Workshops that cut, weld and sand need a fan to draw dusty air and fume out of the building through a duct. We need a centrifugal blower fan that stands on its own base beside the wall, often outdoors in rain, and runs whole shifts. Site electricians want to replace the motor with any make of standard foot-mounted IEC motor. Maintenance crews want to take the wheel out for cleaning without moving the motor or the scroll casing.

The inlet duct already exists. The outlet transition will be made to suit the fan. Both ducts carry their own weight. The base is held by four floor anchors, or stands on isolators at the same points.

The maker is a sheet-metal fabricator. It has no foundry, and 150 fans a year do not pay for large press tools.

| Subject | Target or limit |
|---|---|
| Duty | 12,500 m³/h at 900 Pa total pressure, air at 20 °C |
| Motor and supply | at most 7.5 kW, 380 V, three-phase, 50 Hz; no overload if a duct is left open |
| Air temperature | up to 60 °C |
| Inlet duct | 600 mm bore, 12 M10 bolts on a 650 mm circle |
| Outlet | rectangular, horizontal, at the top; mean speed at most 18 m/s |
| Space | 1,100 mm along the shaft, 1,150 mm across, 1,550 mm high |
| Mass | at most 300 kg |
| Vibration | at most 4.5 mm/s rms at the motor |
| Weather | rain on the motor; water must be able to leave the casing |
| Service | wheel out with motor and scroll in place |
| Volume | 150 a year |

The designer's answer:

**What the brief asks in numbers**

12,500 m³/h is 3.47 m³/s. The motor may give 7.5 kW at about 1,450 rpm, so the drive carries 7,500 / 151.8 = 49 N m. The other loads are the wheel's own centrifugal force, its unbalance at 24.2 Hz, and the weight of a fan of up to 300 kg on four points.

**1. Wheel on the motor's shaft**

A belt drive would let the speed be chosen freely. But a shaft, two bearings, two pulleys and a guard add roughly 30 kg, which uses up the mass margin, and they need upkeep. I put the wheel straight on the motor.

That leaves the motor's pole count to set the speed:
- Two poles: the same tip speed needs a wheel of only 315 mm. An eye in proportion, 230 mm across, would pass the air at 84 m/s.
- Six poles: the wheel grows to about 950 mm, and the scroll with it to about 1.5 m across. That is too wide.
- Four poles: a 630 mm wheel has a tip speed of 47.8 m/s. This fits.

The motor is an IEC 132M, with feet on 216 × 178 mm and a 38 × 80 mm shaft end. Every make keeps these sizes, so another one bolts on. To stay under the rain cover, its cowl may end at most 40 mm further back.

**2. Backward-curved blades**

Forward-curved blades would allow a smaller wheel, but their power keeps rising as the duct opens. Twelve backward-curved blades meet the air at 30° and release it at 38°.

- Pressure: the air leaves at 3.47 / (π × 0.63 × 0.155) = 11.3 m/s radially. Its swirl is 47.8 − 14.5 − 6.6 (slip) = 26.7 m/s. That gives 1.2 × 47.8 × 26.7 = 1,530 Pa, or 1,070 to 1,220 Pa at 70 to 80% efficiency. At 14,000 m³/h the same sum still gives 1,000 to 1,150 Pa.
- Power: by the same sum it peaks at 5.8 kW, near 17,800 m³/h, and then falls.

**3. Blades that hold themselves**

A blade is pressed outwards along its whole face. At its inner end it spans 213 mm between back plate and shroud. As a clamped strip it sees 0.147 MPa × 213² / 12, or about 555 N mm per mm of width. In 4 mm sheet that is 6 × 555 / 4² = 208 MPa. S235 would leave almost nothing for the weld, so blades and shroud are S355. The back plate is 6 mm, where the same moment gives 92 MPa, and S235 is enough.

**4. Hub and shaft end**

The C45 hub carries the back plate on a 70 mm spigot with six M12 bolts. The key sees 49 / 0.019 = 2.6 kN on 60 × 3 mm, or 14 MPa. An end washer is screwed to the hub and clamped on the shaft's end, so it holds the wheel both ways. The hub stays 2 mm off the shaft's shoulder. Two M12 holes take a puller.

The wheel weighs about 34 kg, with its centre some 115 mm in front of the shoulder. That bends the shaft by 38 N m, about 7 MPa. The motor's front bearing sits some 150 mm behind that centre and 250 mm from the rear one, so the wheel loads it with 334 × 400 / 250 = 534 N. Rotor, unbalance and the air's thrust bring this to 1 kN at most. A 6208, the smallest usual in this frame, is rated at 29 kN and at 87,000 turns an hour lasts 29³ × 10⁶ / 87,000 = 280,000 hours, so any make can carry the wheel.

**5. Inlet gap**

Air that leaks back round the cone is pumped twice. The cone enters the wheel's eye by 8 mm with a 5 mm radial gap, an area of about 5% of its throat. A tighter gap would ask too much of welded parts. Slots in the deck move the motor 4 mm each way to set the overlap. The inlet ring's 14 mm holes let the cone be centred by 2 mm.

**6. Scroll and outlet**

Three arcs of 415, 520 and 580 mm open the casing from about 50 mm off the wheel at the tongue to 305 mm above it. The inside width is 420 mm and the outlet 525 mm high, so the air leaves at 3.47 / 0.2205 = 15.7 m/s. Water leaves the lowest point through an 18 mm hole once its G1/2 plug is unscrewed.

**7. Hanging the scroll, freeing the wheel**

A scroll standing only on the base would need its shaft opening lined up with the motor by shimming. Instead it bolts to a 6 mm cover disc on the motor's pedestal. A slotted stand carries the inlet side and takes up the weldments' errors.

The inlet opening is 650 mm, 10 mm clear all round the wheel. But 34 kg is too much to hold at arm's length as the wheel leaves the shaft, so a guide bar is to come in the box with the fan. The bar and its puller aren't in the model yet. It is 37.5 mm thick and 400 mm long, of quenched and tempered 42CrMo4. Once the end washer is off, its M12 end screws into the motor's shaft. A 600 mm rod through a 16 mm cross hole near its outer end tightens it, with 170 N on each end of the rod. A puller with 500 mm rods, also in the box, presses on the bar's end and draws the hub off the key. The wheel then slides along the bar until its back plate is outside the casing, where two people lift it off.

There the wheel's centre is 435 mm from the shaft's end, and with the bar's own weight it bends the joint with 334 × 0.435 + 7 = 152 N m. The bar meets the shaft on a ring of 18 to 36 mm diameter, which rubs at a mean radius of 14 mm. At a friction of 0.15 the ring takes 0.15 × 14 = 2.1 mm of lever and the thread 1.2 mm. Tightened to 100 N m, the bar therefore presses on the shaft with 100 / 0.0033 = 30,000 N. That keeps the joint shut up to 30 × 5.6 = 168 N m. But at a friction of 0.2 the bar presses with only 23,000 N, and the joint opens at about 130 N m. Before release the tightening torque must be raised, and the M12 thread worked out for it at low friction.

Two studs hold the inlet unit while it is bolted. Behind the wheel a split rubber seal runs on the hub's 52 mm neck, and it can be changed from the motor's side.

The complete fan is lifted by two eyes of 8 mm plate, welded 240 mm apart to the top of the scroll's drive side. They are clear of the rib and some 690 mm above the centre of gravity. That centre lies about 30 mm nearer the inlet, so the fan hangs about 2° off level. Each eye carries 273 × 9.81 / 2 = 1,340 N, 6 mm beside the middle of the 4 mm sheet. Over the eye's 60 mm this bends the sheet with 6 × 1,340 × 6 / (60 × 4²) = 50 MPa, so a jerk of twice the weight still leaves more than half of S235's strength.

**8. Base and resonance**

A welded frame of this height sways close to the running speed if its rails sit flat on the floor. I let it touch only on four 28 mm pads, 5 mm thick, round the anchors. I estimate that it then sways at 16 to 19 Hz, with the next mode near 29 Hz, so 24.2 Hz lies between them. This is to be tested.

**9. Weather**

The motor is IP55. A 2 mm galvanised cover reaches 40 mm past its cowl and leaves the grille free. EPDM gaskets, 2 mm thick and squeezed to 1.6 mm, close both scroll openings. The seal is NBR. Both rubbers suit air at 60 °C.

**Making**

- Flat plates, rings and ribs: laser cut. Threads are drilled and tapped afterwards.
- Rails, pedestal walls, uprights, tongue, stand and rain cover: laser cut and folded, with holes kept clear of the bends.
- Wrapper, collar and blades: laser cut and rolled, so they are plain arcs and flats.
- Cone and shroud: spun, so they are open round shapes. The cone narrows in the middle and needs a split mandrel.
- Hub: turned, broached, drilled and zinc plated.
- Guide bar: turned, cross-drilled and oiled.
- Gaskets: die cut.
- Weldments: MIG welded in jigs, then powder coated with threads and fits masked.
- Bought: motor, key, fasteners, weld nuts, drain fittings, earth terminal, puller.

**Assembly**

1. Weld and coat the base, pedestal, scroll, inlet unit and wheel. Balance the wheel with its hub to G6.3.
2. Bolt the pedestal to the base, the disc to the pedestal and the scroll to the disc.
3. Tighten the stand where the scroll hangs.
4. Fit the motor.
5. Screw the guide bar into the shaft's end and slide the wheel along it, through the inlet opening, onto the key. Take the bar out and screw the end washer to the hub. Tighten the end bolt and turn up its tab washer.
6. Fit the shaft seal in halves.
7. Hang the inlet unit, centre it, and turn the wheel by hand.
8. Fit the rain cover, the yellow rear plate and the nameplate. Test rotation, current and vibration.

**Check against the brief**

| Target | Verdict |
|---|---|
| 12,500 m³/h at 900 Pa | to be tested; worked out at 1,070 to 1,220 Pa |
| 7.5 kW, no overload | met by calculation: 5.8 kW peak, about 6.5 kW in air at −10 °C; current to be tested |
| Air at 60 °C | to be tested at the seal's lip |
| Inlet duct | met: 600 mm bore, 12 holes on 650 mm |
| Outlet speed 18 m/s | met: 15.7 m/s, horizontal, at the top |
| Space | met: 955 × 1,018 × 1,400 mm |
| Mass 300 kg | met: 273 kg with a 72 kg motor, which leaves 27 kg for weld beads, paint and a heavier make |
| Vibration 4.5 mm/s | to be tested, on anchors and on isolators; estimate 1.2 mm/s on the anchored pads |
| Weather | drain and cover fitted; rain test to be done |
| Wheel out, motor and scroll in place | open until the guide bar's joint is settled: once the inlet duct and inlet unit are off, the wheel has 10 mm all round to slide out along the bar; to be tried on the first fan |
| 150 a year | met: no large press tools or castings of our own |

**Weak spots**

- Nobody may grout or pack under the rails, as that would bring the sway up towards running speed.
- An inverter must skip 900 to 1,200 rpm.
- The shaft seal is not gas-tight.
- There is no cleaning door.
- The uprights' lifting slots serve the pedestal only. With the scroll on, a sling there would rub on its rib, so the complete fan may hang only from the two eyes on the scroll. A test lift must prove them before release.

design.py (build123d, millimetres) builds the pieces and their assembly, and ends with product, the parts list, where each made piece names the folder of its shop programs. Its other words: bodies: what moves as one, the first standing still; joins: how the copies of a body hold; joints: a tree, each at 0 in the pose drawn; cables: drawn only; order: each copy with the way it comes from, and how far; show: about six seconds of the product at work; yearly: how many are made in a year; spec: the ratings, loads, sizes and flows of such a product. Part 1 of 2:

FILE: design.py
"""Direct-drive centrifugal fan: 630 backward-curved wheel, 7.5 kW at 1450 rpm, about 14000 m3/h at 1000 Pa."""
from math import cos, radians, sin, sqrt, tan

from build123d import *


# x runs along the shaft, from the outer face of the scroll's drive side.
PLATE, SKIN, DISC_T, FLANGE_T = 4, 3, 6, 6
CLEAR = {4: 4.5, 6: 6.6, 8: 9, 10: 11, 12: 13.5}
WASHER = {8: (8.4, 16, 1.6), 10: (10.5, 20, 2), 12: (13, 24, 2.5)}  # bore, outside, thickness
LOCK_WASHER = {4: (4.3, 9, 1), 6: (6.4, 14, 1.5), 8: (8.4, 18, 2), 10: (10.5, 23, 2.5)}  # pressed flat
HEXAGON = {6: (10, 4, 5.2), 8: (13, 5.3, 6.8), 10: (16, 6.4, 8.4), 12: (18, 7.5, 10.8)}  # across flats, head, nut

# Base
BASE_X0, BASE_X1, BASE_HALF, BASE_CORNER = -460, 430, 243, 15
CHANNEL_H, CHANNEL_W = 60, 40
WEB_Y = BASE_HALF - CHANNEL_W
FOOT_XS, FOOT_W, FOOT_TIP, ANCHOR_Y, ANCHOR_D = (-330, 300), 70, 285, 265, 14
RAIL_BOLT_XS, RAIL_BOLT_Y = (46, 200, 354), 225
CROSS_XS, CROSS_BOLT, CROSS_BOLT_YS = (BASE_X0 + CHANNEL_W, BASE_X1), 26, (-160, 0, 160)
# The base touches the floor only on a pad round each anchor, so the fan sways at 16 to 19 Hz, well under the wheel's 24 Hz
PAD_D, PAD_T = 28, 5
CROSS_SLOT = 8  # lets the stand find its place along the shaft
SOLE_TOP = PAD_T + CHANNEL_H + PLATE
BASE_BOLTS = [(x, s * RAIL_BOLT_Y) for s in (-1, 1) for x in RAIL_BOLT_XS] + [(x - CROSS_BOLT, y) for x in CROSS_XS[::-1] for y in CROSS_BOLT_YS]

# Motor, IEC 132M: feet on 216 x 178, shaft 38 k6 x 80, key 10 x 8, centre hole DIN 332 M12
SHAFT_H, FEET_A, FEET_B, FEET_C, MOTOR_FOOT_T = 132, 216, 178, 89, 20
SHAFT_D, SHAFT_L, KEY_W, KEY_H, KEY_L, KEY_SINK = 38, 80, 10, 8, 70, 5
AXIS_Z, SHOULDER_X, SHOULDER_D = 715, 18, 40
THREAD_FROM, THREAD_TO = 9.5, 28
KEY_SEAT = Pos(-SHAFT_L / 2, 0, SHAFT_D / 2 - KEY_SINK)
GLAND, EARTH_SCREW = Vector(130, 82, 155), Vector(225, 118, MOTOR_FOOT_T - SHAFT_H)
MOTOR_BOLTS = [(SHOULDER_X + FEET_C + x, s * FEET_A / 2) for x in (0, FEET_B) for s in (-1, 1)]

# Cover disc and inlet ring, bolted to weld nuts inside the scroll
GASKET_T, GASKET_GAP = 2, 1.6  # self-adhesive rubber on the scroll's sides, squeezed by a fifth
DISC_D, OPENING_D, BOLT_R, BOLT_COUNT, NUT_SEAT = 740, 650, 345, 12, 12.5
CAP_NUT_H, CAP_THREAD_L = 18, 15  # closed nuts, welded all round, shut the disc's six bolt holes inside the gasket
DISC_FACE = GASKET_GAP + DISC_T
RING_BOLTS = [(BOLT_R * cos(a), BOLT_R * sin(a)) for a in (radians(360 * (k + 0.5) / BOLT_COUNT) for k in range(BOLT_COUNT))]
INLET_STUDS, INLET_BOLTS, STUD_L, STUD_OUT = RING_BOLTS[2:4], RING_BOLTS[:2] + RING_BOLTS[4:], 40, 18  # the inlet hangs on two studs while it is bolted

# Shaft seal: a greased lip of solid rubber on the hub's neck, in halves on the motor's side of the disc, so it is changed with the wheel on
SHAFT_HOLE, SEAL_D, SEAL_BOLT_R, POCKET_D, POCKET_T, RETAINER_T = 60, 184, 80, 76, 1.5, 2
RUBBER_T, RUBBER_GRIP, RELIEF_D, RELIEF_COUNT = 2, 0.2, 10, 12  # squeezed in the pocket, it spreads into the notches of its rim
SEAL_HOLE = 8  # the wide holes let the seal centre itself on the neck
SEAL_BOLTS = [(SEAL_BOLT_R * cos(a), SEAL_BOLT_R * sin(a)) for a in map(radians, (60, 120, 240, 300))]

# Pedestal
PED_X1, PED_HALF, WALL_T, DECK_T, DECK_HALF = 388, 200, 5, 8, 210
MOTOR_SLOT = 8  # sets the wheel's overlap on the cone
EARTH_BOLT, LUG_T, LUG_END = Vector(150, 170), 1, Vector(14, 0, 3)  # on a bare spot of the deck
DECK_TOP = AXIS_Z - SHAFT_H
PED_L, PED_H, PED_MID = PED_X1 - DISC_FACE, DECK_TOP - DECK_T - SOLE_TOP, (DISC_FACE + PED_X1) / 2
SIDE_WINDOW, WINDOW_CHAMFER, END_WINDOW = (246, 424), 42, (310, 416)
END_HOLE_Y, TIE_HOLE_Z, TIE_HOLE_D = 172, 170, 14
WALL_BOLT_Z = 390  # ties the front wall to the disc
WALL_BOLTS = [(s * END_HOLE_Y, SOLE_TOP + WALL_BOLT_Z - AXIS_Z) for s in (-1, 1)]
PANEL_T, PANEL_HALF, PANEL_TOP, PANEL_SIDE, PANEL_TIP, PANEL_BOLT_ZS = 2, 188, 490, 328, 295, (363, 430)
UPRIGHT_H, UPRIGHT_W, UPRIGHT_FOOT, UPRIGHT_FLANGE = 412, 49, 132, 50
KNEE_X, KNEE_Z, WAIST_Z, LIFTING_EYE, SLIT_AT, SLIT, SLIT_ANGLE = 114, 77, 172, (34, 16), (50, 107), (52, 6), -55
UPRIGHT_BOLT_Y, UPRIGHT_BOLT_ZS = 172, (45, 374)
UPRIGHT_BOLTS = [(s * UPRIGHT_BOLT_Y, z - SHAFT_H) for s in (-1, 1) for z in UPRIGHT_BOLT_ZS]
COVER_BOLT_X, COVER_BOLT_ZS = 25, (220, 302)

# Rain cover, from the foot of the uprights
COVER_T, COVER_R, COVER_X0, COVER_X1 = 2, 2, 10, 464
COVER_HALF, COVER_TOP, COVER_SLOPE, COVER_LOW, COVER_KNEE, COVER_END = PED_HALF - PLATE, 394, 69, 170, 163, 290
HAND_HOLD_AT, HAND_HOLD, COVER_SLOT = (123, 277), (100, 40), 22

# Scroll: three arcs, by their inside radii
WIDTH, LIP = 420, 12
INLET_FACE = -WIDTH - 2 * PLATE
R1, R2, R3 = 415, 520, 580
DRAIN_FLAT, DRAIN_D, DRAIN_THREAD, SOCKET_L, PLUG_L, SEALING_RING = 30, 18, 20.96, 15, 14, (21, 26, 1.5)  # G1/2 drain at the lowest point
C1 = Vector(35, -65)
C2 = C1 + (DRAIN_FLAT, R2 - R1)
C3 = C2 + (R2 - R3, 0)
ROOF, OUTLET_H, OUTLET_Y = C3.Y + R3, 525, -412
TONGUE_LEAN, TONGUE_R = 15, 6
SPIRAL_START = C1 + Vector(-R1, 0).rotate(Axis.Z, -TONGUE_LEAN)
FRAME_W, OUTLET_HOLES, RIB_W, RIB_Z, RIB_END = 45, (4, 5), 30, 384, 468
STAND_HALF, STAND_H, STAND_LEAN, STAND_SLOT, STAND_SLOT_Z = 197, 265, 12, (90, 32), 71
STAND_FLANGE, STAND_FOOT = INLET_FACE - BASE_X0, 178
STAND_BOLTS, STAND_HOLE = [(y, -410) for y in (-110, 0, 110)], (20, 12)  # upright slots take up the weldments' errors
TAG_Y, TAG_Z, TAG_SIZE, TAG_T, TAG_SCREWS = -298, 499, (94, 66), 1, (84, 56)
HAT_T, HAT_W, HAT_H, HAT_RISE, HAT_BRIM, HAT_SCREWS = 1.5, 102, 76, 20, 17, (86, 96)
HAT_HOLES = [(TAG_Y + a * HAT_SCREWS[0] / 2, TAG_Z + b * HAT_SCREWS[1] / 2) for a in (-1, 1) for b in (-1, 1)]
# Eyes for lifting the complete fan, either side of its centre of gravity, with their holes above the scroll's rim and ribs
HOIST_YS, HOIST_SIZE, HOIST_T, HOIST_HOLE, HOIST_HOLE_Z = (-100, 140), (60, 130), 8, 20, 40

# Wheel: hub, back plate
WHEEL_D, BACK_X, TIP_W, BLADE_COUNT = 630, -30, 155, 12
BACK_T, BLADE_T, SHROUD_T = 6, 4, 4
EYE_R, SHROUD_SLOPE, NOSE_R, SHROUD_DEPTH = 230, 35, 40, 90
BLADE_R, BLADE_CENTRE, BLADE_FROM, BLADE_TO = 500, 320, 22, 37  # the air enters at 30 degrees and leaves at 38
SEAT_D, HUB_L, HUB_FLANGE_D, HUB_FLANGE_T, HUB_BOLT_R, HUB_BOLT_COUNT, KEYWAY_TOP, HUB_CHAMFER = 70, 78, 148, 14, 55, 6, 22.3, 1
HUB_D, NECK_D, NECK_L, BOSS_D = SEAT_D - 0.05, 52, 25, 78
PULLER_HOLES = [(0, -HUB_BOLT_R), (0, HUB_BOLT_R)]  # M12, for a puller's bridge
# The end washer is screwed to the hub and clamped on the shaft's end; the hub stays clear of the shaft's shoulder
END_WASHER_D, END_WASHER_T, END_SCREWS, END_THREAD_L, END_DRILL_L = 84, 8, [(0, -29), (0, 29)], 18, 22
TAB_WASHER, TAB_NOSE, TAB_NOSE_R, TAB_HOLE = (13, 36, 1.2), 4.5, 14.4, 5  # DIN 432 for M12
SHAFT_END = SHOULDER_X - SHAFT_L
HUB_X = SHAFT_END + HUB_L
JIG_HOLES = [(-100, 0), (100, 0)]  # hold the back plate for machining and in the welding jig
HUB_SEAT = HUB_X - BACK_X + BACK_T
HUB_BOLTS = [(HUB_BOLT_R * cos(a), HUB_BOLT_R * sin(a)) for a in (radians(360 * k / HUB_BOLT_COUNT) for k in range(HUB_BOLT_COUNT))]
BLADE_X = BACK_X - BACK_T
NOSE_X = BLADE_X - TIP_W - SHROUD_DEPTH

# Inlet: collar, duct flange
INLET_D, DUCT_BOLT_D, DUCT_FLANGE_D, COLLAR_L, SOCKET_NOTCH = 600, 650, 700, 42, 20
RING_X, CENTRING_HOLE = INLET_FACE - GASKET_GAP, 14  # the wide holes let the cone be centred in the wheel's eye
CONE_T, CONE_GAP, CONE_OVERLAP, CONE_LIP_R, CONE_ANGLE = 2, 5, 8, 315, 35
FLARE_ANGLE, FLARE_L, THROAT_R = 20, 40, 50
CONE_L = NOSE_X + CONE_OVERLAP - RING_X


def bent_section(points, t, radius, side):
    """The section of a folded sheet: its face through the points, and its thickness to one side."""
    with BuildSketch(mode=Mode.PRIVATE) as section:
        with BuildLine():
            FilletPolyline(points, radius=radius)
            offset(amount=t, side=side)
        make_face()
    return section.sketch


def channel_section():
    return bent_section([(CHANNEL_W, 0), (0, 0), (0, CHANNEL_H), (CHANNEL_W, CHANNEL_H)], PLATE, 2 * PLATE, Side.RIGHT)


def make_far_rail():
    with BuildPart() as rail:
        with BuildSketch(Plane.YZ.offset(BASE_X0)):
            add(channel_section())
        extrude(amount=BASE_X1 - BASE_X0)
        fillet(rail.edges().filter_by(Axis.Z).group_by(Axis.Y)[-1], BASE_CORNER)
        with BuildSketch():
            with Locations([(x, CHANNEL_W) for x in FOOT_XS]):
                Rectangle(FOOT_W, FOOT_TIP - BASE_HALF, align=(Align.CENTER, Align.MIN))
            with Locations([(x, ANCHOR_Y - WEB_Y) for x in FOOT_XS]):
                Circle(ANCHOR_D / 2, mode=Mode.SUBTRACT)
        extrude(amount=PLATE)
        with Locations([(x, RAIL_BOLT_Y - WEB_Y, CHANNEL_H) for x in RAIL_BOLT_XS]):
            Hole(CLEAR[10] / 2, PLATE)
    return rail.part


def make_near_rail():
    return mirror(make_far_rail(), Plane.XZ)


def make_cross_channel():
    with BuildPart() as channel:
        with BuildSketch(Plane.YZ):
            add(channel_section())
        extrude(amount=WEB_Y, both=True)
        with BuildSketch(Plane.XY.offset(CHANNEL_H)):
            with Locations([(y, CROSS_BOLT) for y in CROSS_BOLT_YS]):
                SlotCenterToCenter(CROSS_SLOT, CLEAR[10], rotation=90)
        extrude(amount=-PLATE, mode=Mode.SUBTRACT)
    return channel.part


def make_foot_pad():
    return flat_ring(PAD_D, ANCHOR_D, PAD_T)


def make_gusset():
    high, toe, snipe = CHANNEL_H - 2 * PLATE, FOOT_TIP - WEB_Y - PLATE, 6
    with BuildPart() as gusset:
        with BuildSketch():
            Polygon((snipe, 0), (toe, 0), (toe, 3), (CHANNEL_W - PLATE, high), (snipe, high), (0, high - snipe), (0, snipe), align=None)
        extrude(amount=PLATE / 2, both=True)
    return gusset.part


def make_sole():
    with BuildPart() as sole:
        with BuildSketch():
            with Locations(((BASE_X0 + BASE_X1) / 2, 0)):
                RectangleRounded(BASE_X1 - BASE_X0, 2 * BASE_HALF, BASE_CORNER)
            with Locations(((CROSS_XS[0] + PED_X1 - WALL_T) / 2, 0)):
                RectangleRounded(PED_X1 - WALL_T - CROSS_XS[0], 2 * (PED_HALF - WALL_T), WALL_T, mode=Mode.SUBTRACT)
            with Locations(BASE_BOLTS):
                Circle(CLEAR[10] / 2, mode=Mode.SUBTRACT)
            with Locations([(CROSS_XS[0] - CROSS_BOLT, y) for y in CROSS_BOLT_YS]):
                SlotCenterToCenter(CROSS_SLOT, CLEAR[10], mode=Mode.SUBTRACT)
        extrude(amount=PLATE)
    return sole.part


def pedestal_wall(holes):
    """One side and one end of the pedestal, folded from one blank; two of them close the box."""
    with BuildPart() as wall:
        with BuildSketch():
            add(bent_section([(-PED_L / 2 + WALL_T, -PED_HALF), (PED_L / 2, -PED_HALF), (PED_L / 2, PED_HALF)], WALL_T, 2 * WALL_T, Side.LEFT))
        extrude(amount=PED_H)
        with BuildSketch(Plane.XZ) as window:
            with Locations((0, PED_H / 2)):
                Rectangle(*SIDE_WINDOW)
            chamfer(window.vertices(), WINDOW_CHAMFER)
        extrude(amount=PED_HALF, mode=Mode.SUBTRACT)
        with BuildSketch(Plane.YZ.offset(PED_L / 2)):
            with Locations((0, PED_H / 2)):
                RectangleRounded(*END_WINDOW, 3)
            for d, z in holes:
                with Locations((-END_HOLE_Y, z), (END_HOLE_Y, z)):
                    Circle(d / 2)
        extrude(amount=-WALL_T, mode=Mode.SUBTRACT)
    return wall.part


def make_rear_wall():
    return pedestal_wall([(CLEAR[8], z) for z in PANEL_BOLT_ZS])


def make_front_wall():
    return pedestal_wall([(TIE_HOLE_D, TIE_HOLE_Z), (CLEAR[10], WALL_BOLT_Z)])


def make_deck():
    with BuildPart() as deck:
        with BuildSketch():
            with Locations((PED_MID, 0)):
                RectangleRounded(PED_L, 2 * DECK_HALF, 4)
            with Locations(MOTOR_BOLTS):
                SlotCenterToCenter(MOTOR_SLOT, CLEAR[10], mode=Mode.SUBTRACT)
            with Locations(EARTH_BOLT):
                Circle(CLEAR[8] / 2, mode=Mode.SUBTRACT)
        extrude(amount=DECK_T)
    return deck.part


def make_near_upright():
    with BuildPart() as upright:
        with BuildSketch():
            add(bent_section([(UPRIGHT_FOOT, 0), (0, 0), (0, UPRIGHT_FLANGE)], PLATE, 2 * PLATE, Side.RIGHT))
        extrude(amount=UPRIGHT_H)
        with BuildSketch(Plane.XZ) as outline:
            Polygon((0, 0), (UPRIGHT_FOOT, 0), (UPRIGHT_FOOT, KNEE_Z), (KNEE_X, KNEE_Z), (UPRIGHT_W, WAIST_Z), (UPRIGHT_W, UPRIGHT_H), (0, UPRIGHT_H), align=None)
            fillet(outline.vertices().group_by(Axis.Y)[-1].sort_by(Axis.X)[-1], 22)
            fillet(outline.vertices().group_by(Axis.X)[-1].sort_by(Axis.Y)[-1], 8)
        extrude(amount=-UPRIGHT_FLANGE, mode=Mode.INTERSECT)
        with BuildSketch(Plane.XZ):
            with Locations((COVER_BOLT_X, UPRIGHT_BOLT_ZS[1])):
                SlotOverall(*LIFTING_EYE, rotation=90)
            with Locations(SLIT_AT):
                SlotOverall(*SLIT, rotation=SLIT_ANGLE)
            with Locations([(COVER_BOLT_X, z) for z in COVER_BOLT_ZS]):
                Circle(CLEAR[8] / 2)
        extrude(amount=-PLATE, mode=Mode.SUBTRACT)
        with BuildSketch(Plane.YZ):
            with Locations([(PED_HALF - UPRIGHT_BOLT_Y, z) for z in UPRIGHT_BOLT_ZS]):
                Circle(CLEAR[10] / 2)
        extrude(amount=PLATE, mode=Mode.SUBTRACT)
    return upright.part


def make_far_upright():
    return mirror(make_near_upright(), Plane.XZ)


def make_yellow_plate():
    with BuildPart() as plate:
        with BuildSketch() as outline:
            Polygon((0, PANEL_TIP), (PANEL_HALF, PANEL_SIDE), (PANEL_HALF, PANEL_TOP), (-PANEL_HALF, PANEL_TOP), (-PANEL_HALF, PANEL_SIDE), align=None)
            fillet(outline.vertices(), 4)
            with Locations([(s * END_HOLE_Y, z) for s in (-1, 1) for z in PANEL_BOLT_ZS]):
                Circle(CLEAR[8] / 2, mode=Mode.SUBTRACT)
        extrude(amount=PANEL_T)
    return plate.part


def make_rain_cover():
    half = [(COVER_HALF, COVER_LOW), (COVER_HALF, COVER_TOP - COVER_SLOPE), (COVER_HALF - COVER_SLOPE, COVER_TOP)]
    with BuildPart() as cover:
        with BuildSketch(Plane.YZ.offset(COVER_X0)):
            add(bent_section(half + [(-y, z) for y, z in half[::-1]], COVER_T, COVER_R + COVER_T, Side.LEFT))
        extrude(amount=COVER_X1 - COVER_X0)
        with BuildSketch(Plane.XZ) as outline:
            Polygon((COVER_X0, COVER_LOW), (COVER_KNEE, COVER_LOW), (COVER_X1, COVER_END), (COVER_X1, COVER_TOP + 1), (COVER_X0, COVER_TOP + 1), align=None)
            fillet(outline.vertices().sort_by(Axis.Y)[:3], 10)
            with Locations(HAND_HOLD_AT):
                SlotOverall(*HAND_HOLD, mode=Mode.SUBTRACT)
            with Locations([(COVER_BOLT_X + COVER_SLOT / 2, z) for z in COVER_BOLT_ZS]):
                SlotCenterToCenter(COVER_SLOT, CLEAR[8], mode=Mode.SUBTRACT)
        extrude(amount=COVER_HALF, both=True, mode=Mode.INTERSECT)
    return cover.part


def flat_ring(outer, inner, t, *hole_sets):
    """A ring of sheet, with sets of (diameter, places) holes."""
    with BuildPart() as ring:
        with BuildSketch():
            Circle(outer / 2)
            Circle(inner / 2, mode=Mode.SUBTRACT)
            for d, places in hole_sets:
                with Locations(places):
                    Circle(d / 2, mode=Mode.SUBTRACT)
        extrude(amount=t)
    return ring.part


def disc_blank():
    return flat_ring(DISC_D, SHAFT_HOLE, DISC_T, (CLEAR[10], RING_BOLTS), (NUT_SEAT, UPRIGHT_BOLTS + WALL_BOLTS))


def make_cover_disc():
    with BuildPart() as disc:
        add(disc_blank())
        with Locations(SEAL_BOLTS):
            Hole(6 / 2)  # M6
    return disc.part


def make_gasket():
    return flat_ring(DISC_D - 2 * GASKET_T, OPENING_D, GASKET_T, (CENTRING_HOLE, RING_BOLTS))


def half_ring(*sizes):
    with BuildPart() as half:
        add(flat_ring(*sizes))
        split(bisect_by=Plane.YZ)
    return half.part


def make_shaft_seal():
    notches = PolarLocations(POCKET_D / 2, RELIEF_COUNT, 180 / RELIEF_COUNT).locations
    return half_ring(POCKET_D, NECK_D - RUBBER_GRIP, RUBBER_T, (RELIEF_D, notches))


def make_seal_pocket():
    return half_ring(SEAL_D, POCKET_D, POCKET_T, (SEAL_HOLE, SEAL_BOLTS))


def make_seal_retainer():
    return half_ring(SEAL_D, SHAFT_HOLE, RETAINER_T, (SEAL_HOLE, SEAL_BOLTS))


def scroll_side(nuts):
    edge, sill = SKIN + LIP, ROOF - OUTLET_H - SKIN - LIP
    notch = (C1.X - sqrt((R1 + edge) ** 2 - (sill - C1.Y) ** 2), sill)
    with BuildPart() as side:
        with BuildSketch() as outline:
            with BuildLine():
                first = RadiusArc(notch, C1 - (0, R1 + edge), -R1 - edge)
                Line(first @ 1, C2 - (0, R2 + edge))
                CenterArc(C2, R2 + edge, 270, 90)
                last = CenterArc(C3, R3 + edge, 0, 90)
                Polyline(last @ 1, (OUTLET_Y, ROOF + edge), (OUTLET_Y, sill), notch)
            make_face()
            fillet(outline.vertices().sort_by_distance(notch)[0], PLATE)
            Circle(OPENING_D / 2, mode=Mode.SUBTRACT)
            with Locations(nuts):
                Circle(NUT_SEAT / 2, mode=Mode.SUBTRACT)
        extrude(amount=PLATE)
    return side.part


def make_inlet_side():
    return scroll_side(RING_BOLTS + STAND_BOLTS)

def make_drive_side():
    with BuildPart() as side:
        add(scroll_side(RING_BOLTS))
        with Locations(HAT_HOLES):
            Hole(4 / 2)  # M4
    return side.part


def make_lower_wrapper():
    with BuildPart() as wrapper:
        with BuildSketch():
            with BuildLine():
                first = CenterArc(C1, R1, 180 - TONGUE_LEAN, 90 + TONGUE_LEAN)
                Line(first @ 1, C2 - (0, R2))
                CenterArc(C2, R2, 270, 90)
                offset(amount=SKIN, side=Side.RIGHT)
            make_face()
        extrude(amount=WIDTH)
        with Locations(Plane((C1.X + DRAIN_FLAT / 2, C1.Y - R1, WIDTH / 2), z_dir=(0, 1, 0))):
            Hole(DRAIN_D / 2, SKIN)
    return wrapper.part


def make_upper_wrapper():
    with BuildPart() as wrapper:
        with BuildSketch():
            with BuildLine():
                arc = CenterArc(C3, R3, 0, 90)
                Line(arc @ 1, (OUTLET_Y, ROOF))
                offset(amount=SKIN, side=Side.RIGHT)
            make_face()
        extrude(amount=WIDTH)
    return wrapper.part


def make_tongue():
    floor = ROOF - OUTLET_H
    nose = (SPIRAL_START.X + (floor - SPIRAL_START.Y) * tan(radians(TONGUE_LEAN)), floor)
    with BuildPart() as tongue:
        with BuildSketch():
            add(bent_section([(OUTLET_Y, floor), nose, SPIRAL_START], SKIN, TONGUE_R + SKIN, Side.RIGHT))
        extrude(amount=WIDTH)
    return tongue.part


def make_outlet_flange():
    """Duct face: opening 420 x 525, 14 holes for M8 on 465 x 570."""
    across, high = WIDTH + FRAME_W, OUTLET_H + FRAME_W
    with BuildPart() as flange:
        with BuildSketch():
            RectangleRounded(across + FRAME_W, high + FRAME_W, 8)
            Rectangle(WIDTH, OUTLET_H, mode=Mode.SUBTRACT)
            with GridLocations(across / (OUTLET_HOLES[0] - 1), high, OUTLET_HOLES[0], 2):
                Circle(CLEAR[8] / 2, mode=Mode.SUBTRACT)
            with GridLocations(across, high / (OUTLET_HOLES[1] - 1), 2, OUTLET_HOLES[1] - 2):
                Circle(CLEAR[8] / 2, mode=Mode.SUBTRACT)
        extrude(amount=FLANGE_T)
    return flange.part

def stiffener(length):
    with BuildPart() as rib:
        with BuildSketch() as outline:
            Rectangle(RIB_W, length, align=Align.MIN)
            fillet(outline.vertices().sort_by(Axis((0, 0, 0), (1, 1, 0)))[-1], 6)
        extrude(amount=PLATE / 2, both=True)
    return rib.part


def make_level_rib():
    return stiffener(RIB_END - OUTLET_Y)


def make_upright_rib():
    return stiffener(ROOF + LIP - RIB_Z - PLATE / 2)


def make_lifting_eye():
    with BuildPart() as eye:
        with BuildSketch():
            RectangleRounded(*HOIST_SIZE, 20)
            with Locations((0, HOIST_HOLE_Z)):
                Circle(HOIST_HOLE / 2, mode=Mode.SUBTRACT)
        extrude(amount=HOIST_T)
    return eye.part


def make_stand():
    bend = 2 * SKIN
    foot, top = Vector(STAND_HALF, bend), Vector(STAND_HALF - (STAND_H - bend) * tan(radians(STAND_LEAN)), STAND_H)
    corners = [Vector(-top.X, top.Y), Vector(-foot.X, foot.Y), foot, top]
    flanged = [corners[:2], corners[2:], [Vector(s * STAND_FOOT, bend) for s in (-1, 1)]]
    with BuildPart() as stand:
        with BuildSketch():
            Polygon(*corners, align=None)
            with Locations((0, STAND_SLOT_Z)):
                SlotOverall(*STAND_SLOT, mode=Mode.SUBTRACT)
            with Locations([(y, AXIS_Z + z - SOLE_TOP) for y, z in STAND_BOLTS]):
                SlotOverall(*STAND_HOLE, rotation=90, mode=Mode.SUBTRACT)
        extrude(amount=SKIN)
        for a, b in flanged:
            with BuildSketch(Plane(b, x_dir=(b - a).cross(Vector(0, 0, 1)), z_dir=a - b)):
                add(bent_section([(-1, 0), (bend, 0), (bend, STAND_FLANGE)], SKIN, bend, Side.LEFT))
                split(bisect_by=Plane.YZ)
            extrude(amount=(b - a).length)
        with Locations([Plane((y, 0, INLET_FACE - CROSS_XS[0] + CROSS_BOLT), z_dir=(0, -1, 0)) for y in CROSS_BOLT_YS]):
            Hole(CLEAR[10] / 2, SKIN)
    return stand.part


def make_nameplate_bracket():
    half = [(HAT_H / 2 + HAT_BRIM, HAT_T / 2), (HAT_H / 2 - HAT_T / 2, HAT_T / 2), (HAT_H / 2 - HAT_T / 2, HAT_RISE - HAT_T / 2)]
    with BuildPart() as bracket:
        with BuildSketch(Plane.YZ):
            for side in (Side.LEFT, Side.RIGHT):
                add(bent_section(half + [(-y, z) for y, z in half[::-1]], HAT_T / 2, 1.5 * HAT_T, side))
        extrude(amount=HAT_W / 2, both=True)
        with GridLocations(*HAT_SCREWS, 2, 2):
            Hole(CLEAR[4] / 2)
        with GridLocations(*TAG_SCREWS, 2, 2):
            Hole(2.3 / 2)  # pilots for tapping screws
    return bracket.part


def make_nameplate():
    with BuildPart() as plate:
        with BuildSketch():
            RectangleRounded(*TAG_SIZE, 2)
            with GridLocations(*TAG_SCREWS, 2, 2):
                Circle(3.2 / 2, mode=Mode.SUBTRACT)
        extrude(amount=TAG_T)
    return plate.part


def spun(profile, t):
    """A shell of sheet on its inside profile (r, z), trimmed square at z = 0."""
    with BuildPart() as shell:
        with BuildSketch(Plane.XZ):
            with BuildLine():
                add(profile)
                offset(amount=t, side=Side.RIGHT)
            make_face()
        revolve(axis=Axis.Z)
        split(bisect_by=Plane.XY)
    return shell.part


def shroud_profile():
    """From the plain eye, over the nose to the rim."""
    rim = WHEEL_D / 2 - SHROUD_T * sin(radians(SHROUD_SLOPE))
    knee = SHROUD_DEPTH - (rim - EYE_R) * tan(radians(SHROUD_SLOPE))
    with BuildLine(mode=Mode.PRIVATE) as profile:
        FilletPolyline((EYE_R, -SHROUD_T), (EYE_R, knee), (rim, SHROUD_DEPTH), radius=NOSE_R)
    return profile.wire()


def make_shroud():
    return spun(shroud_profile(), SHROUD_T)


def cone_profile():
    """From the open flare in the wheel's eye, through the throat, to the lip on the inlet ring."""
    flare = radians(FLARE_ANGLE)
    end = EYE_R - CONE_GAP - CONE_T / cos(flare)
    start, throat = ((end - z * tan(flare), z) for z in (-CONE_T, FLARE_L))
    mouth = (throat[0] + (CONE_L - FLARE_L) * tan(radians(CONE_ANGLE)), CONE_L)
    with BuildLine(mode=Mode.PRIVATE) as profile:
        FilletPolyline(start, throat, mouth, (CONE_LIP_R, CONE_L), radius=[THROAT_R, 5 * CONE_T])
    return profile.wire()


def make_inlet_cone():
    # Spun in one piece, without the weld seam of a rolled cone
    return spun(cone_profile(), CONE_T)


def make_inlet_ring():
    return flat_ring(DISC_D, INLET_D, DISC_T, (CENTRING_HOLE, RING_BOLTS))


def make_inlet_collar():
    return flat_ring(INLET_D + 2 * SKIN, INLET_D, COLLAR_L)


def make_inlet_flange():
    """Duct face: bore 600, 12 holes for M10 on PCD 650. Notches in the rim let a socket straight onto the ring's bolts."""
    holes = PolarLocations(DUCT_BOLT_D / 2, BOLT_COUNT).locations
    notches = PolarLocations(DUCT_FLANGE_D / 2, BOLT_COUNT, 180 / BOLT_COUNT).locations
    return flat_ring(DUCT_FLANGE_D, INLET_D, FLANGE_T, (CLEAR[10], holes), (2 * SOCKET_NOTCH, notches))


def make_back_plate(seat=SEAT_D):
    return flat_ring(WHEEL_D, seat, BACK_T, (CLEAR[12], HUB_BOLTS), (CLEAR[6], JIG_HOLES))


def blade_face():
    """The blade's convex face; its top edge lies on the shroud from nose to tip."""
    high = TIP_W + SHROUD_DEPTH
    shroud = Pos(0, -high) * shroud_profile()
    with BuildPart(mode=Mode.PRIVATE) as room:
        with BuildSketch(Plane.XZ):
            with BuildLine():
                add(shroud)
                Polyline(shroud @ 0, (0, (shroud @ 0).Y), (0, 0), ((shroud @ 1).X, 0), shroud @ 1)
            make_face()
        revolve(axis=Axis.Z)
    with BuildLine(mode=Mode.PRIVATE) as curve:
        CenterArc((-BLADE_CENTRE, 0), BLADE_R, -BLADE_TO, BLADE_TO - BLADE_FROM)
    return (Face.extrude(curve.edge(), (0, 0, -high)) & room.part).face()


def make_blade():
    with BuildPart() as blade:
        thicken(blade_face(), amount=BLADE_T, normal_override=(-1, 0, 0))
    return blade.part


def make_hub():
    """Bore 38 H7 with a keyway for a 10 x 8 key, for the IEC 132 shaft end."""
    with BuildPart() as hub:
        for d, start, end in ((NECK_D, 0, NECK_L), (HUB_D, NECK_L, HUB_SEAT), (HUB_FLANGE_D, HUB_SEAT, HUB_SEAT + HUB_FLANGE_T), (BOSS_D, HUB_SEAT, HUB_L)):
            with Locations((0, 0, start)):
                Cylinder(d / 2, end - start, align=(Align.CENTER, Align.CENTER, Align.MIN))
        Hole(SHAFT_D / 2)
        chamfer(hub.edges().filter_by(GeomType.CIRCLE).filter_by(lambda edge: not edge.is_interior), HUB_CHAMFER)
        with BuildSketch():
            Rectangle(KEYWAY_TOP, KEY_W, align=(Align.MIN, Align.CENTER))
            with Locations(HUB_BOLTS):
                Circle(CLEAR[12] / 2)
            with Locations(PULLER_HOLES):
                Circle(12 / 2)  # M12
        extrude(amount=HUB_L, mode=Mode.SUBTRACT)
        with Locations([(x, y, HUB_L) for x, y in END_SCREWS]):
            Hole(8 / 2, END_THREAD_L)  # M8
            Hole(6.8 / 2, END_DRILL_L)
    return hub.part


def end_washer_blank():
    return flat_ring(END_WASHER_D, CLEAR[12], END_WASHER_T, (CLEAR[8], END_SCREWS))


def make_end_washer():
    with BuildPart() as washer:
        add(end_washer_blank())
        with Locations((TAB_NOSE_R, 0)):
            Hole(TAB_HOLE / 2)
    return washer.part


def make_tab_washer():
    """Its nose stands in the end washer, and its far edge is turned up against the bolt's head."""
    bore, outside, t = TAB_WASHER
    fold = HEXAGON[12][0] / 2 + t
    with BuildPart() as washer:
        add(flat_ring(outside, bore, t))
        split(bisect_by=Plane.YZ.offset(-fold))
        with BuildSketch(Plane.YZ.offset(-fold)):
            with Locations((0, -fold)):
                Circle(outside / 2)
            split(bisect_by=Plane.ZX)
        extrude(amount=t)
        with Locations((TAB_NOSE_R, 0)):
            Box(t, TAB_NOSE, TAB_NOSE, align=(Align.CENTER, Align.CENTER, Align.MAX))
    return washer.part


def make_motor():
    """Finned frame, feet, terminal box and cowl, from the shaft's shoulder."""
    bore, core, fin, front, back, cowl, taper, end = SHOULDER_D / 2 + 0.05, 108, 129, 62, 282, 131, 390, 414
    fin_start, fin_pitch, fin_count, fin_t, mesh_pitch, mesh_hole, grille, box = 74, 13, 11, 4, 11, 8, 90, 112
    with BuildPart() as motor:
        with BuildSketch():
            Polygon((3, bore), (3, 48), (14, 52), (22, 95), (40, 118), (front, 118), (front, core), (back, core), (back, cowl), (taper, cowl), (end, 106), (end, 0),
                    (end - 2, 0), (end - 2, 100), (end - 30, 100), (end - 30, 0), (60, 0), (60, bore), align=None)
        revolve(axis=Axis.X)
        with BuildSketch(Plane.YZ.offset(fin_start)):
            with GridLocations(0, fin_pitch, 1, fin_count):
                Rectangle(2 * fin, fin_t)
            with GridLocations(fin_pitch, 0, fin_count, 1):
                Rectangle(fin_t, fin, align=(Align.CENTER, Align.MIN))
            Circle(fin, mode=Mode.INTERSECT)
        extrude(amount=back - fin_start)
        for s in (-1, 1):
            with Locations((FEET_C + FEET_B / 2, s * (FEET_A / 2 - 8), -SHAFT_H)):
                Box(FEET_B + 40, 56, MOTOR_FOOT_T, align=(Align.CENTER, Align.CENTER, Align.MIN))
            with Locations((FEET_C + FEET_B / 2, s * 78, -SHAFT_H)):
                Box(FEET_B + 30, 12, 64, align=(Align.CENTER, Align.CENTER, Align.MIN))
            with BuildSketch(Plane.YZ.offset(FEET_C + FEET_B / 2)):
                Polygon((s * 80, -115), (s * 124, -115), (s * 110, -65), (s * 80, -65), align=None)
            extrude(amount=4, both=True)
            with BuildSketch(Plane.YZ.offset(FEET_C + FEET_B + 20)):  # recess in the foot's end
                with Locations((s * (FEET_A / 2 - 8), MOTOR_FOOT_T / 2 - SHAFT_H)):
                    SlotOverall(30, 10)
            extrude(amount=-4, mode=Mode.SUBTRACT)
        with Locations([(x - SHOULDER_X, y, MOTOR_FOOT_T - SHAFT_H) for x, y in MOTOR_BOLTS]):
            Cylinder(12 / 2, MOTOR_FOOT_T, align=(Align.CENTER, Align.CENTER, Align.MAX), mode=Mode.SUBTRACT)
        with BuildSketch(Plane.XY.offset(100)):  # terminal box and M25 gland
            with Locations((GLAND.X, 0)):
                RectangleRounded(box, box, 12)
        extrude(amount=92)
        with BuildSketch(Plane.XZ.offset(-box / 2)):
            with Locations((GLAND.X, GLAND.Z)):
                RegularPolygon(15, 6, major_radius=False)
        extrude(amount=box / 2 - GLAND.Y)
        with Locations(EARTH_SCREW):
            Cylinder(5, 6, align=(Align.CENTER, Align.CENTER, Align.MIN))
        for angle in range(45, 360, 90):  # cowl screws
            with Locations(Rot(angle, 0, 0) * Pos(back + 14, 0, cowl)):
                Cylinder(6, 7)
        with BuildSketch(Plane.YZ.offset(end)):  # grille
            with Locations([p for p in GridLocations(mesh_pitch, mesh_pitch, 17, 17).local_locations if p.position.length < grille]):
                Rectangle(mesh_hole, mesh_hole)
        extrude(amount=-2, mode=Mode.SUBTRACT, clean=False)
    return motor.part


def make_key():
    with BuildPart() as key:
        with BuildSketch():
            SlotOverall(KEY_L, KEY_W)
        extrude(amount=KEY_H)
    return key.part


def make_motor_shaft():
    with BuildPart() as shaft:
        with BuildSketch():
            Polygon((-SHAFT_L, 6), (-SHAFT_L + 36, 6), (-SHAFT_L + 36, 0), (59.9, 0), (59.9, SHOULDER_D / 2), (0, SHOULDER_D / 2), (0, SHAFT_D / 2),
                    (1 - SHAFT_L, SHAFT_D / 2), (-SHAFT_L, SHAFT_D / 2 - 1), align=None)
            with Locations((-SHAFT_L, 0)):
                Rectangle(THREAD_FROM, 13 / 2, align=Align.MIN, mode=Mode.SUBTRACT)
        revolve(axis=Axis.X)
        add(KEY_SEAT * make_key(), mode=Mode.SUBTRACT)
    return shaft.part


def hexagon(flats, high):
    with BuildPart(mode=Mode.PRIVATE) as head:
        with BuildSketch():
            RegularPolygon(flats / 2, 6, major_radius=False)
        extrude(amount=high)
        Cone(flats / 2 + 1.7 * high, flats / 2, high, align=(Align.CENTER, Align.CENTER, Align.MIN), mode=Mode.INTERSECT)
    return head.part


def make_bolt(d, length):
    with BuildPart() as bolt:
        add(hexagon(*HEXAGON[d][:2]))
        Cylinder(d / 2, length, align=(Align.CENTER, Align.CENTER, Align.MAX))
    return bolt.part


def make_stud():
    with BuildPart() as stud:
        Cylinder(10 / 2, STUD_L, align=(Align.CENTER, Align.CENTER, Align.MAX))
    return stud.part


def make_nut(d):
    """With its nylon insert."""
    with BuildPart() as nut:
        add(hexagon(HEXAGON[d][0], HEXAGON[d][2]))
        Cylinder(HEXAGON[d][0] / 2 - 0.5, HEXAGON[d][2] + 0.3 * d, align=(Align.CENTER, Align.CENTER, Align.MIN))
        Hole(d / 2)
    return nut.part


def make_weld_nut():
    with BuildPart() as nut:
        add(hexagon(17, 8))
        Cylinder(NUT_SEAT / 2 - 0.1, 1.15, align=(Align.CENTER, Align.CENTER, Align.MAX))
        Hole(10 / 2)
    return nut.part


def make_closed_weld_nut():
    with BuildPart() as nut:
        add(make_weld_nut())
        Cylinder(15 / 2, CAP_NUT_H, align=(Align.CENTER, Align.CENTER, Align.MIN))
        Cylinder(10 / 2, CAP_THREAD_L, align=(Align.CENTER, Align.CENTER, Align.MIN), mode=Mode.SUBTRACT)
    return nut.part


def make_washer(bore, outside, t):
    return flat_ring(outside, bore, t)


def make_drain_socket():
    return flat_ring(26.4, DRAIN_THREAD, SOCKET_L)


def make_drain_plug():
    collar = 4
    with BuildPart() as plug:
        Cylinder(DRAIN_THREAD / 2, PLUG_L, align=(Align.CENTER, Align.CENTER, Align.MAX))
        Cylinder(SEALING_RING[1] / 2, collar, align=(Align.CENTER, Align.CENTER, Align.MIN))
        with Locations((0, 0, collar)):
            add(hexagon(19, 8))
    return plug.part


def make_ring_terminal():
    with BuildPart() as terminal:
        with BuildSketch():
            Circle(14 / 2)
            Rectangle(LUG_END.X - 5, 4, align=(Align.MIN, Align.CENTER))
            Circle(WASHER[8][0] / 2, mode=Mode.SUBTRACT)
        extrude(amount=LUG_T)
        with BuildSketch(Plane.YZ.offset(LUG_END.X)):
            with Locations((0, LUG_END.Z)):
                Circle(3.6 / 2 + LUG_T)
                Circle(3.6 / 2, mode=Mode.SUBTRACT)
        extrude(amount=-6)
    return terminal.part


def make_pan_screw(d, length, head_d, head_h):
    with BuildPart() as screw:
        Cylinder(head_d / 2, head_h, align=(Align.CENTER, Align.CENTER, Align.MIN))
        fillet(screw.edges().sort_by(Axis.Z)[-1], head_h / 2)
        Cylinder(d / 2, length, align=(Align.CENTER, Align.CENTER, Align.MAX))
        with Locations((0, 0, head_h)):
            for turn in (0, 90):
                Box(d, d / 5, head_h, rotation=(0, 0, turn), mode=Mode.SUBTRACT)
    return screw.part


def rearward(x, y=0, z=0):
    """A place at (y, z) from the shaft, facing the motor's cowl."""
    return Plane((x, y, AXIS_Z + z), x_dir=(0, 1, 0), z_dir=(1, 0, 0)).location


def forward(x, y=0, z=0):
    """A place at (y, z) from the shaft, facing the inlet."""
    return Plane((x, y, AXIS_Z + z), x_dir=(0, 0, 1), z_dir=(-1, 0, 0)).location


if __name__ == "__main__":
    DOWN = Rot(180, 0, 0)
    W8, W10, W12 = (WASHER[d][2] for d in (8, 10, 12))
    L4, L6, L8, L10 = (LOCK_WASHER[d][2] for d in (4, 6, 8, 10))
    gusset, cross, pad, level_rib, upright_rib = make_gusset(), make_cross_channel(), make_foot_pad(), make_level_rib(), make_upright_rib()
    lifting_eye = make_lifting_eye()
    blade, gasket, seal, pocket, retainer = make_blade(), make_gasket(), make_shaft_seal(), make_seal_pocket(), make_seal_retainer()
    nut8, nut10, nut12 = (make_nut(d) for d in (8, 10, 12))
    washer8, washer10, washer12 = (make_washer(*WASHER[d]) for d in (8, 10, 12))
    lock4, lock6, lock8, lock10 = (make_washer(*LOCK_WASHER[d]) for d in (4, 6, 8, 10))
    casing_bolt, base_bolt, motor_bolt = (make_bolt(10, length) for length in (25, 30, 55))
    sheet_bolt, hub_bolt, seal_bolt, end_screw = make_bolt(8, 20), make_bolt(12, 45), make_bolt(6, 16), make_bolt(8, 25)
    weld_nut, closed_nut = make_weld_nut(), make_closed_weld_nut()
    stud, bracket_screw, tag_screw = make_stud(), make_pan_screw(4, 8, 8, 3.1), make_pan_screw(2.9, 6.5, 5.5, 2.4)

    # The face under each bolt's washer, and the face under its nut
    casing_heads = ([rearward(DISC_FACE, *p) for p in RING_BOLTS] + [forward(RING_X - DISC_T, *p) for p in INLET_BOLTS]
                    + [rearward(DISC_FACE + PLATE, *p) for p in UPRIGHT_BOLTS] + [rearward(DISC_FACE + WALL_T, *p) for p in WALL_BOLTS]
                    + [forward(INLET_FACE - SKIN, *p) for p in STAND_BOLTS])
    casing_nuts = [forward(-PLATE, *p) for p in RING_BOLTS] + [rearward(INLET_FACE + PLATE, *p) for p in RING_BOLTS + STAND_BOLTS]
    disc_nuts = [forward(GASKET_GAP, *p) for p in UPRIGHT_BOLTS + WALL_BOLTS]
    stud_nuts = [forward(RING_X - DISC_T, *p) for p in INLET_STUDS]
    seal_heads = [rearward(DISC_FACE + POCKET_T + RETAINER_T, *p) for p in SEAL_BOLTS]
    base_heads = [Pos(x, y, SOLE_TOP + SKIN * (x < INLET_FACE)) for x, y in BASE_BOLTS]
    base_nuts = [Pos(x, y, SOLE_TOP - 2 * PLATE) * DOWN for x, y in BASE_BOLTS]
    motor_heads = [Pos(x, y, DECK_TOP - DECK_T) * DOWN for x, y in MOTOR_BOLTS]
    motor_nuts = [Pos(x, y, DECK_TOP + MOTOR_FOOT_T) for x, y in MOTOR_BOLTS]
    cover_heads = [Pos(DISC_FACE + COVER_BOLT_X, s * PED_HALF, DECK_TOP + z) * Rot(-90 * s, 0, 0) for s in (-1, 1) for z in COVER_BOLT_ZS]

    panel_heads = [rearward(PED_X1, s * END_HOLE_Y, SOLE_TOP + z - AXIS_Z) for s in (-1, 1) for z in PANEL_BOLT_ZS]
    earth = Pos(EARTH_BOLT + (0, 0, DECK_TOP))
    m8_nuts = [p * DOWN * Pos(0, 0, t) for heads, t in ((cover_heads, PLATE + COVER_T), (panel_heads, WALL_T + PANEL_T)) for p in heads] + [earth * Pos(0, 0, LUG_T)]
    hub_heads = [forward(HUB_X) * Pos(*p, HUB_SEAT - BACK_T) * DOWN for p in HUB_BOLTS]
    hub_nuts = [forward(HUB_X) * Pos(*p, HUB_SEAT + HUB_FLANGE_T) for p in HUB_BOLTS]
    end_face = forward(SHAFT_END - END_WASHER_T)
    tag = rearward(0, TAG_Y, TAG_Z)
    drain = Pos(-PLATE - WIDTH / 2, C1.X + DRAIN_FLAT / 2, AXIS_Z + C1.Y - R1 - SKIN) * DOWN
    shaft = Pos(SHOULDER_X, 0, AXIS_Z)
    rib_places = [(0, Rot(0, 0, 0)), (INLET_FACE, Rot(0, 180, 0))]

    assembly = Compound(children=[
        Pos(0, -WEB_Y, PAD_T) * make_near_rail(),  # Near rail-1
        Pos(0, WEB_Y, PAD_T) * make_far_rail(),  # Far rail-1
        *[Pos(x, 0, PAD_T) * Rot(0, 0, 90) * cross for x in CROSS_XS],  # Cross channel
        *[Plane((x + e * (FOOT_W - PLATE) / 2, s * (WEB_Y + PLATE), PAD_T + PLATE), x_dir=(0, s, 0), z_dir=(s, 0, 0)).location * gusset for s in (-1, 1) for x in FOOT_XS for e in (-1, 1)],  # Gusset
        *[Pos(x, s * ANCHOR_Y) * pad for s in (-1, 1) for x in FOOT_XS],  # Foot pad
        Pos(0, 0, SOLE_TOP - PLATE) * make_sole(),  # Sole-1
        Pos(PED_MID, 0, SOLE_TOP) * make_rear_wall(),  # Rear wall-1
        Pos(PED_MID, 0, SOLE_TOP) * Rot(0, 0, 180) * make_front_wall(),  # Front wall-1

        Pos(0, 0, DECK_TOP - DECK_T) * make_deck(),  # Deck-1
        Pos(DISC_FACE, -PED_HALF, DECK_TOP) * make_near_upright(),  # Near upright-1
        Pos(DISC_FACE, PED_HALF, DECK_TOP) * make_far_upright(),  # Far upright-1
        rearward(PED_X1 - WALL_T - PANEL_T, 0, SOLE_TOP - AXIS_Z) * make_yellow_plate(),  # Yellow plate-1
        Pos(DISC_FACE, 0, DECK_TOP) * make_rain_cover(),  # Rain cover-1
        rearward(GASKET_GAP) * make_cover_disc(),  # Cover disc-1
        *[rearward(x + (GASKET_GAP - GASKET_T) / 2) * gasket for x in (0, RING_X)],  # Gasket
        *[rearward(DISC_FACE + (POCKET_T - RUBBER_T) / 2) * Rot(0, 0, a) * seal for a in (90, 270)],  # Shaft seal
        *[rearward(DISC_FACE) * Rot(0, 0, a) * pocket for a in (180, 0)],  # Seal pocket
        *[rearward(DISC_FACE + POCKET_T) * Rot(0, 0, a) * retainer for a in (180, 0)],  # Seal retainer
        rearward(-PLATE) * make_drive_side(),  # Drive side-1
        rearward(INLET_FACE) * make_inlet_side(),  # Inlet side-1
        rearward(INLET_FACE + PLATE) * make_lower_wrapper(),  # Lower wrapper-1
        rearward(INLET_FACE + PLATE) * make_upper_wrapper(),  # Upper wrapper-1
        rearward(INLET_FACE + PLATE) * make_tongue(),  # Tongue-1
        Pos(INLET_FACE / 2, OUTLET_Y, AXIS_Z + ROOF - OUTLET_H / 2) * Rot(90, 0, 0) * make_outlet_flange(),  # Outlet flange-1
        *[Pos(x, OUTLET_Y, AXIS_Z + RIB_Z) * turn * level_rib for x, turn in rib_places],  # Level rib
        *[Pos(x, 0, AXIS_Z + RIB_Z + PLATE / 2) * Rot(90, 0, 0) * turn * upright_rib for x, turn in rib_places],  # Upright rib
        *[rearward(0, y, ROOF) * lifting_eye for y in HOIST_YS],  # Lifting eye
        Plane((INLET_FACE, 0, SOLE_TOP), x_dir=(0, -1, 0), z_dir=(-1, 0, 0)).location * make_stand(),  # Stand-1
        drain * make_drain_socket(),  # Drain socket-1
        drain * Pos(0, 0, SOCKET_L) * make_washer(*SEALING_RING),  # Sealing ring-1
        drain * Pos(0, 0, SOCKET_L + SEALING_RING[2]) * make_drain_plug(),  # Drain plug-1
        tag * make_nameplate_bracket(),  # Nameplate bracket-1
        tag * Pos(0, 0, HAT_RISE) * make_nameplate(),  # Nameplate-1
        forward(RING_X) * make_inlet_ring(),  # Inlet ring-1
        forward(RING_X - DISC_T) * make_inlet_collar(),  # Inlet collar-1
        forward(RING_X - DISC_T - COLLAR_L) * make_inlet_flange(),  # Inlet flange-1
        forward(RING_X + CONE_L) * make_inlet_cone(),  # Inlet cone-1
        shaft * make_motor(),  # Motor-1
        shaft * make_motor_shaft(),  # Motor shaft-1
        shaft * KEY_SEAT * make_key(),  # Key-1
        forward(HUB_X) * make_hub(),  # Hub-1
        forward(BACK_X) * make_back_plate(),  # Back plate-1
        *[rearward(BLADE_X) * Rot(0, 0, 360 * (k + 0.5) / BLADE_COUNT) * blade for k in range(BLADE_COUNT)],  # Blade
        rearward(NOSE_X) * make_shroud(),  # Shroud-1
        forward(SHAFT_END) * make_end_washer(),  # End washer-1
        *[end_face * Pos(*p, L8) * end_screw for p in END_SCREWS],  # End screw
        *[end_face * Pos(*p) * lock8 for p in END_SCREWS],  # Lock washer M8
        end_face * make_tab_washer(),  # Tab washer-1
        end_face * Pos(0, 0, TAB_WASHER[2]) * Rot(0, 0, 30) * make_bolt(12, 35),  # Shaft bolt-1
        *[p * Pos(0, 0, W12) * hub_bolt for p in hub_heads],  # Hub bolt
        *[p * Pos(0, 0, W12) * nut12 for p in hub_nuts],  # Lock nut
        *[p * washer12 for p in hub_heads + hub_nuts],  # Washer M12
        *[p * weld_nut for p in casing_nuts],  # Weld nut
        *[p * closed_nut for p in disc_nuts],  # Closed weld nut
        *[p * Pos(0, 0, L10) * casing_bolt for p in casing_heads],  # Casing bolt
        *[p * Pos(0, 0, STUD_OUT) * stud for p in stud_nuts],  # Inlet stud
        *[p * lock10 for p in casing_heads + stud_nuts + base_nuts],  # Lock washer M10
        *[p * Pos(0, 0, W10) * base_bolt for p in base_heads],  # Base bolt
        *[p * Pos(0, 0, W10) * motor_bolt for p in motor_heads],  # Motor bolt
        *[p * Pos(0, 0, t) * nut10 for places, t in ((base_nuts, L10), (motor_nuts, W10), (stud_nuts, L10)) for p in places],  # Nut M10
        *[p * washer10 for p in base_heads + motor_heads + motor_nuts],  # Washer M10
        *[p * sheet_bolt for p in cover_heads + panel_heads],  # Sheet bolt
        earth * DOWN * Pos(0, 0, DECK_T) * make_bolt(8, 25),  # Earth bolt-1
        earth * make_ring_terminal(),  # Earth terminal-1
        *[p * Pos(0, 0, W8) * nut8 for p in m8_nuts],  # Nut M8
        *[p * washer8 for p in m8_nuts],  # Washer M8
        *[p * Pos(0, 0, L6) * seal_bolt for p in seal_heads],  # Seal bolt
        *[p * lock6 for p in seal_heads],  # Lock washer M6
        *[rearward(HAT_T + L4, *p) * bracket_screw for p in HAT_HOLES],  # Bracket screw
        *[rearward(HAT_T, *p) * lock4 for p in HAT_HOLES],  # Lock washer M4
        *[tag * Pos(0, 0, HAT_RISE + TAG_T) * p * tag_screw for p in GridLocations(*TAG_SCREWS, 2, 2)],  # Nameplate screw
    ])


CREAM, RED = "#e6e1c8 paint", "#b8081e paint"


def copies(name, first, last):
    return [f"{name}-{k}" for k in range(first, last + 1)]


def made(*names, material="mild steel S235", finish=CREAM):
    return {name: {"folder": name.lower().replace(" ", "_"), "material": material, "finish": finish} for name in names}


def thread(male, d, pitch, start, end):
    return {"threads": [{"male": male, "d": d, "pitch": pitch, "from": start, "to": end}]}


def put(names, way, travel):
    return {"put": [names] if isinstance(names, str) else names, "from": way, "travel": travel}


def slip(names, *path):
    return {"put": names, "path": path}


def welds(names, *others):
    return [[name, other, "weld"] for name in ([names] if isinstance(names, str) else names) for other in others]


MOTOR = "three-phase motor IEC 132M B3, 7.5 kW 380 V 50 Hz 1450 rpm, IP55 class F, with thermal protector, terminal box, earth stud and cable gland"
UP, UNDER, REAR, FRONT, NEAR, FAR = [0, 0, 1], [0, 0, -1], [1, 0, 0], [-1, 0, 0], [0, -1, 0], [0, 1, 0]
OVER_MOTOR = [0, 0, 210], [40, 0, 0], [0, 0, 250]
BLADES, SIDES = copies("Blade", 1, BLADE_COUNT), ["Drive side-1", "Inlet side-1"]

product = {
    "name": "Direct-drive centrifugal fan",
    "yearly": 150,
    "pieces": {
        **made("Near rail", "Far rail", "Cross channel", "Gusset", "Foot pad", "Sole", "Rear wall", "Front wall", "Deck", "Near upright", "Far upright"),
        **made("Drive side", "Inlet side", "Lower wrapper", "Upper wrapper", "Tongue", "Outlet flange", "Level rib", "Upright rib", "Lifting eye", "Stand"),
        **made("Cover disc", "Seal pocket", "Seal retainer", "Nameplate bracket", "Inlet ring", "Inlet collar", "Inlet flange"),
        **made("Inlet cone", material="steel DC01"),
        **made("Yellow plate", finish="#eeb63c paint"),
        **made("Rain cover", material="galvanised steel DX51D", finish="zinc steel"),
        **made("Nameplate", material="aluminium 5052-H32", finish="aluminium"),
        **made("Gasket", material="rubber EPDM", finish="light grey rubber"),
        **made("Shaft seal", material="rubber NBR", finish="black rubber"),
        **made("Back plate", finish=RED),
        **made("Blade", "Shroud", material="structural steel S355", finish=RED),  # the cold-forming grade S355MC
        **made("Hub", material="steel C45", finish="zinc steel"),
        **made("End washer", material="structural steel S355", finish="zinc steel"),
        "Motor": {"bought": MOTOR, "material": "cast iron", "finish": CREAM, "grams": 72000},
        "Motor shaft": {"bought": MOTOR, "material": "steel C45", "finish": "steel", **thread(False, 12, 1.75, [THREAD_FROM - SHAFT_L, 0, 0], [THREAD_TO - SHAFT_L, 0, 0])},
        "Key": {"bought": "parallel key DIN 6885 A 10 x 8 x 70", "material": "steel C45", "finish": "steel"},
        "Weld nut": {"bought": "hexagon weld nut DIN 929 M10", "material": "mild steel S235", "finish": CREAM, **thread(False, 10, 1.5, [0, 0, -1.15], [0, 0, 8])},
        "Closed weld nut": {"bought": f"closed-end hexagon weld nut M10 x {CAP_NUT_H}", "material": "mild steel S235", "finish": CREAM, **thread(False, 10, 1.5, [0, 0, -1.15], [0, 0, CAP_THREAD_L])},
        "Drain socket": {"bought": "weld-on half socket DIN 2986 G1/2", "material": "mild steel S235", "finish": CREAM, **thread(False, DRAIN_THREAD, 1.814, [0, 0, 0], [0, 0, SOCKET_L])},
        "Drain plug": {"bought": "hexagon head screw plug DIN 910 G1/2", "material": "mild steel S235", "finish": "zinc steel", **thread(True, DRAIN_THREAD, 1.814, [0, 0, 0], [0, 0, -PLUG_L])},
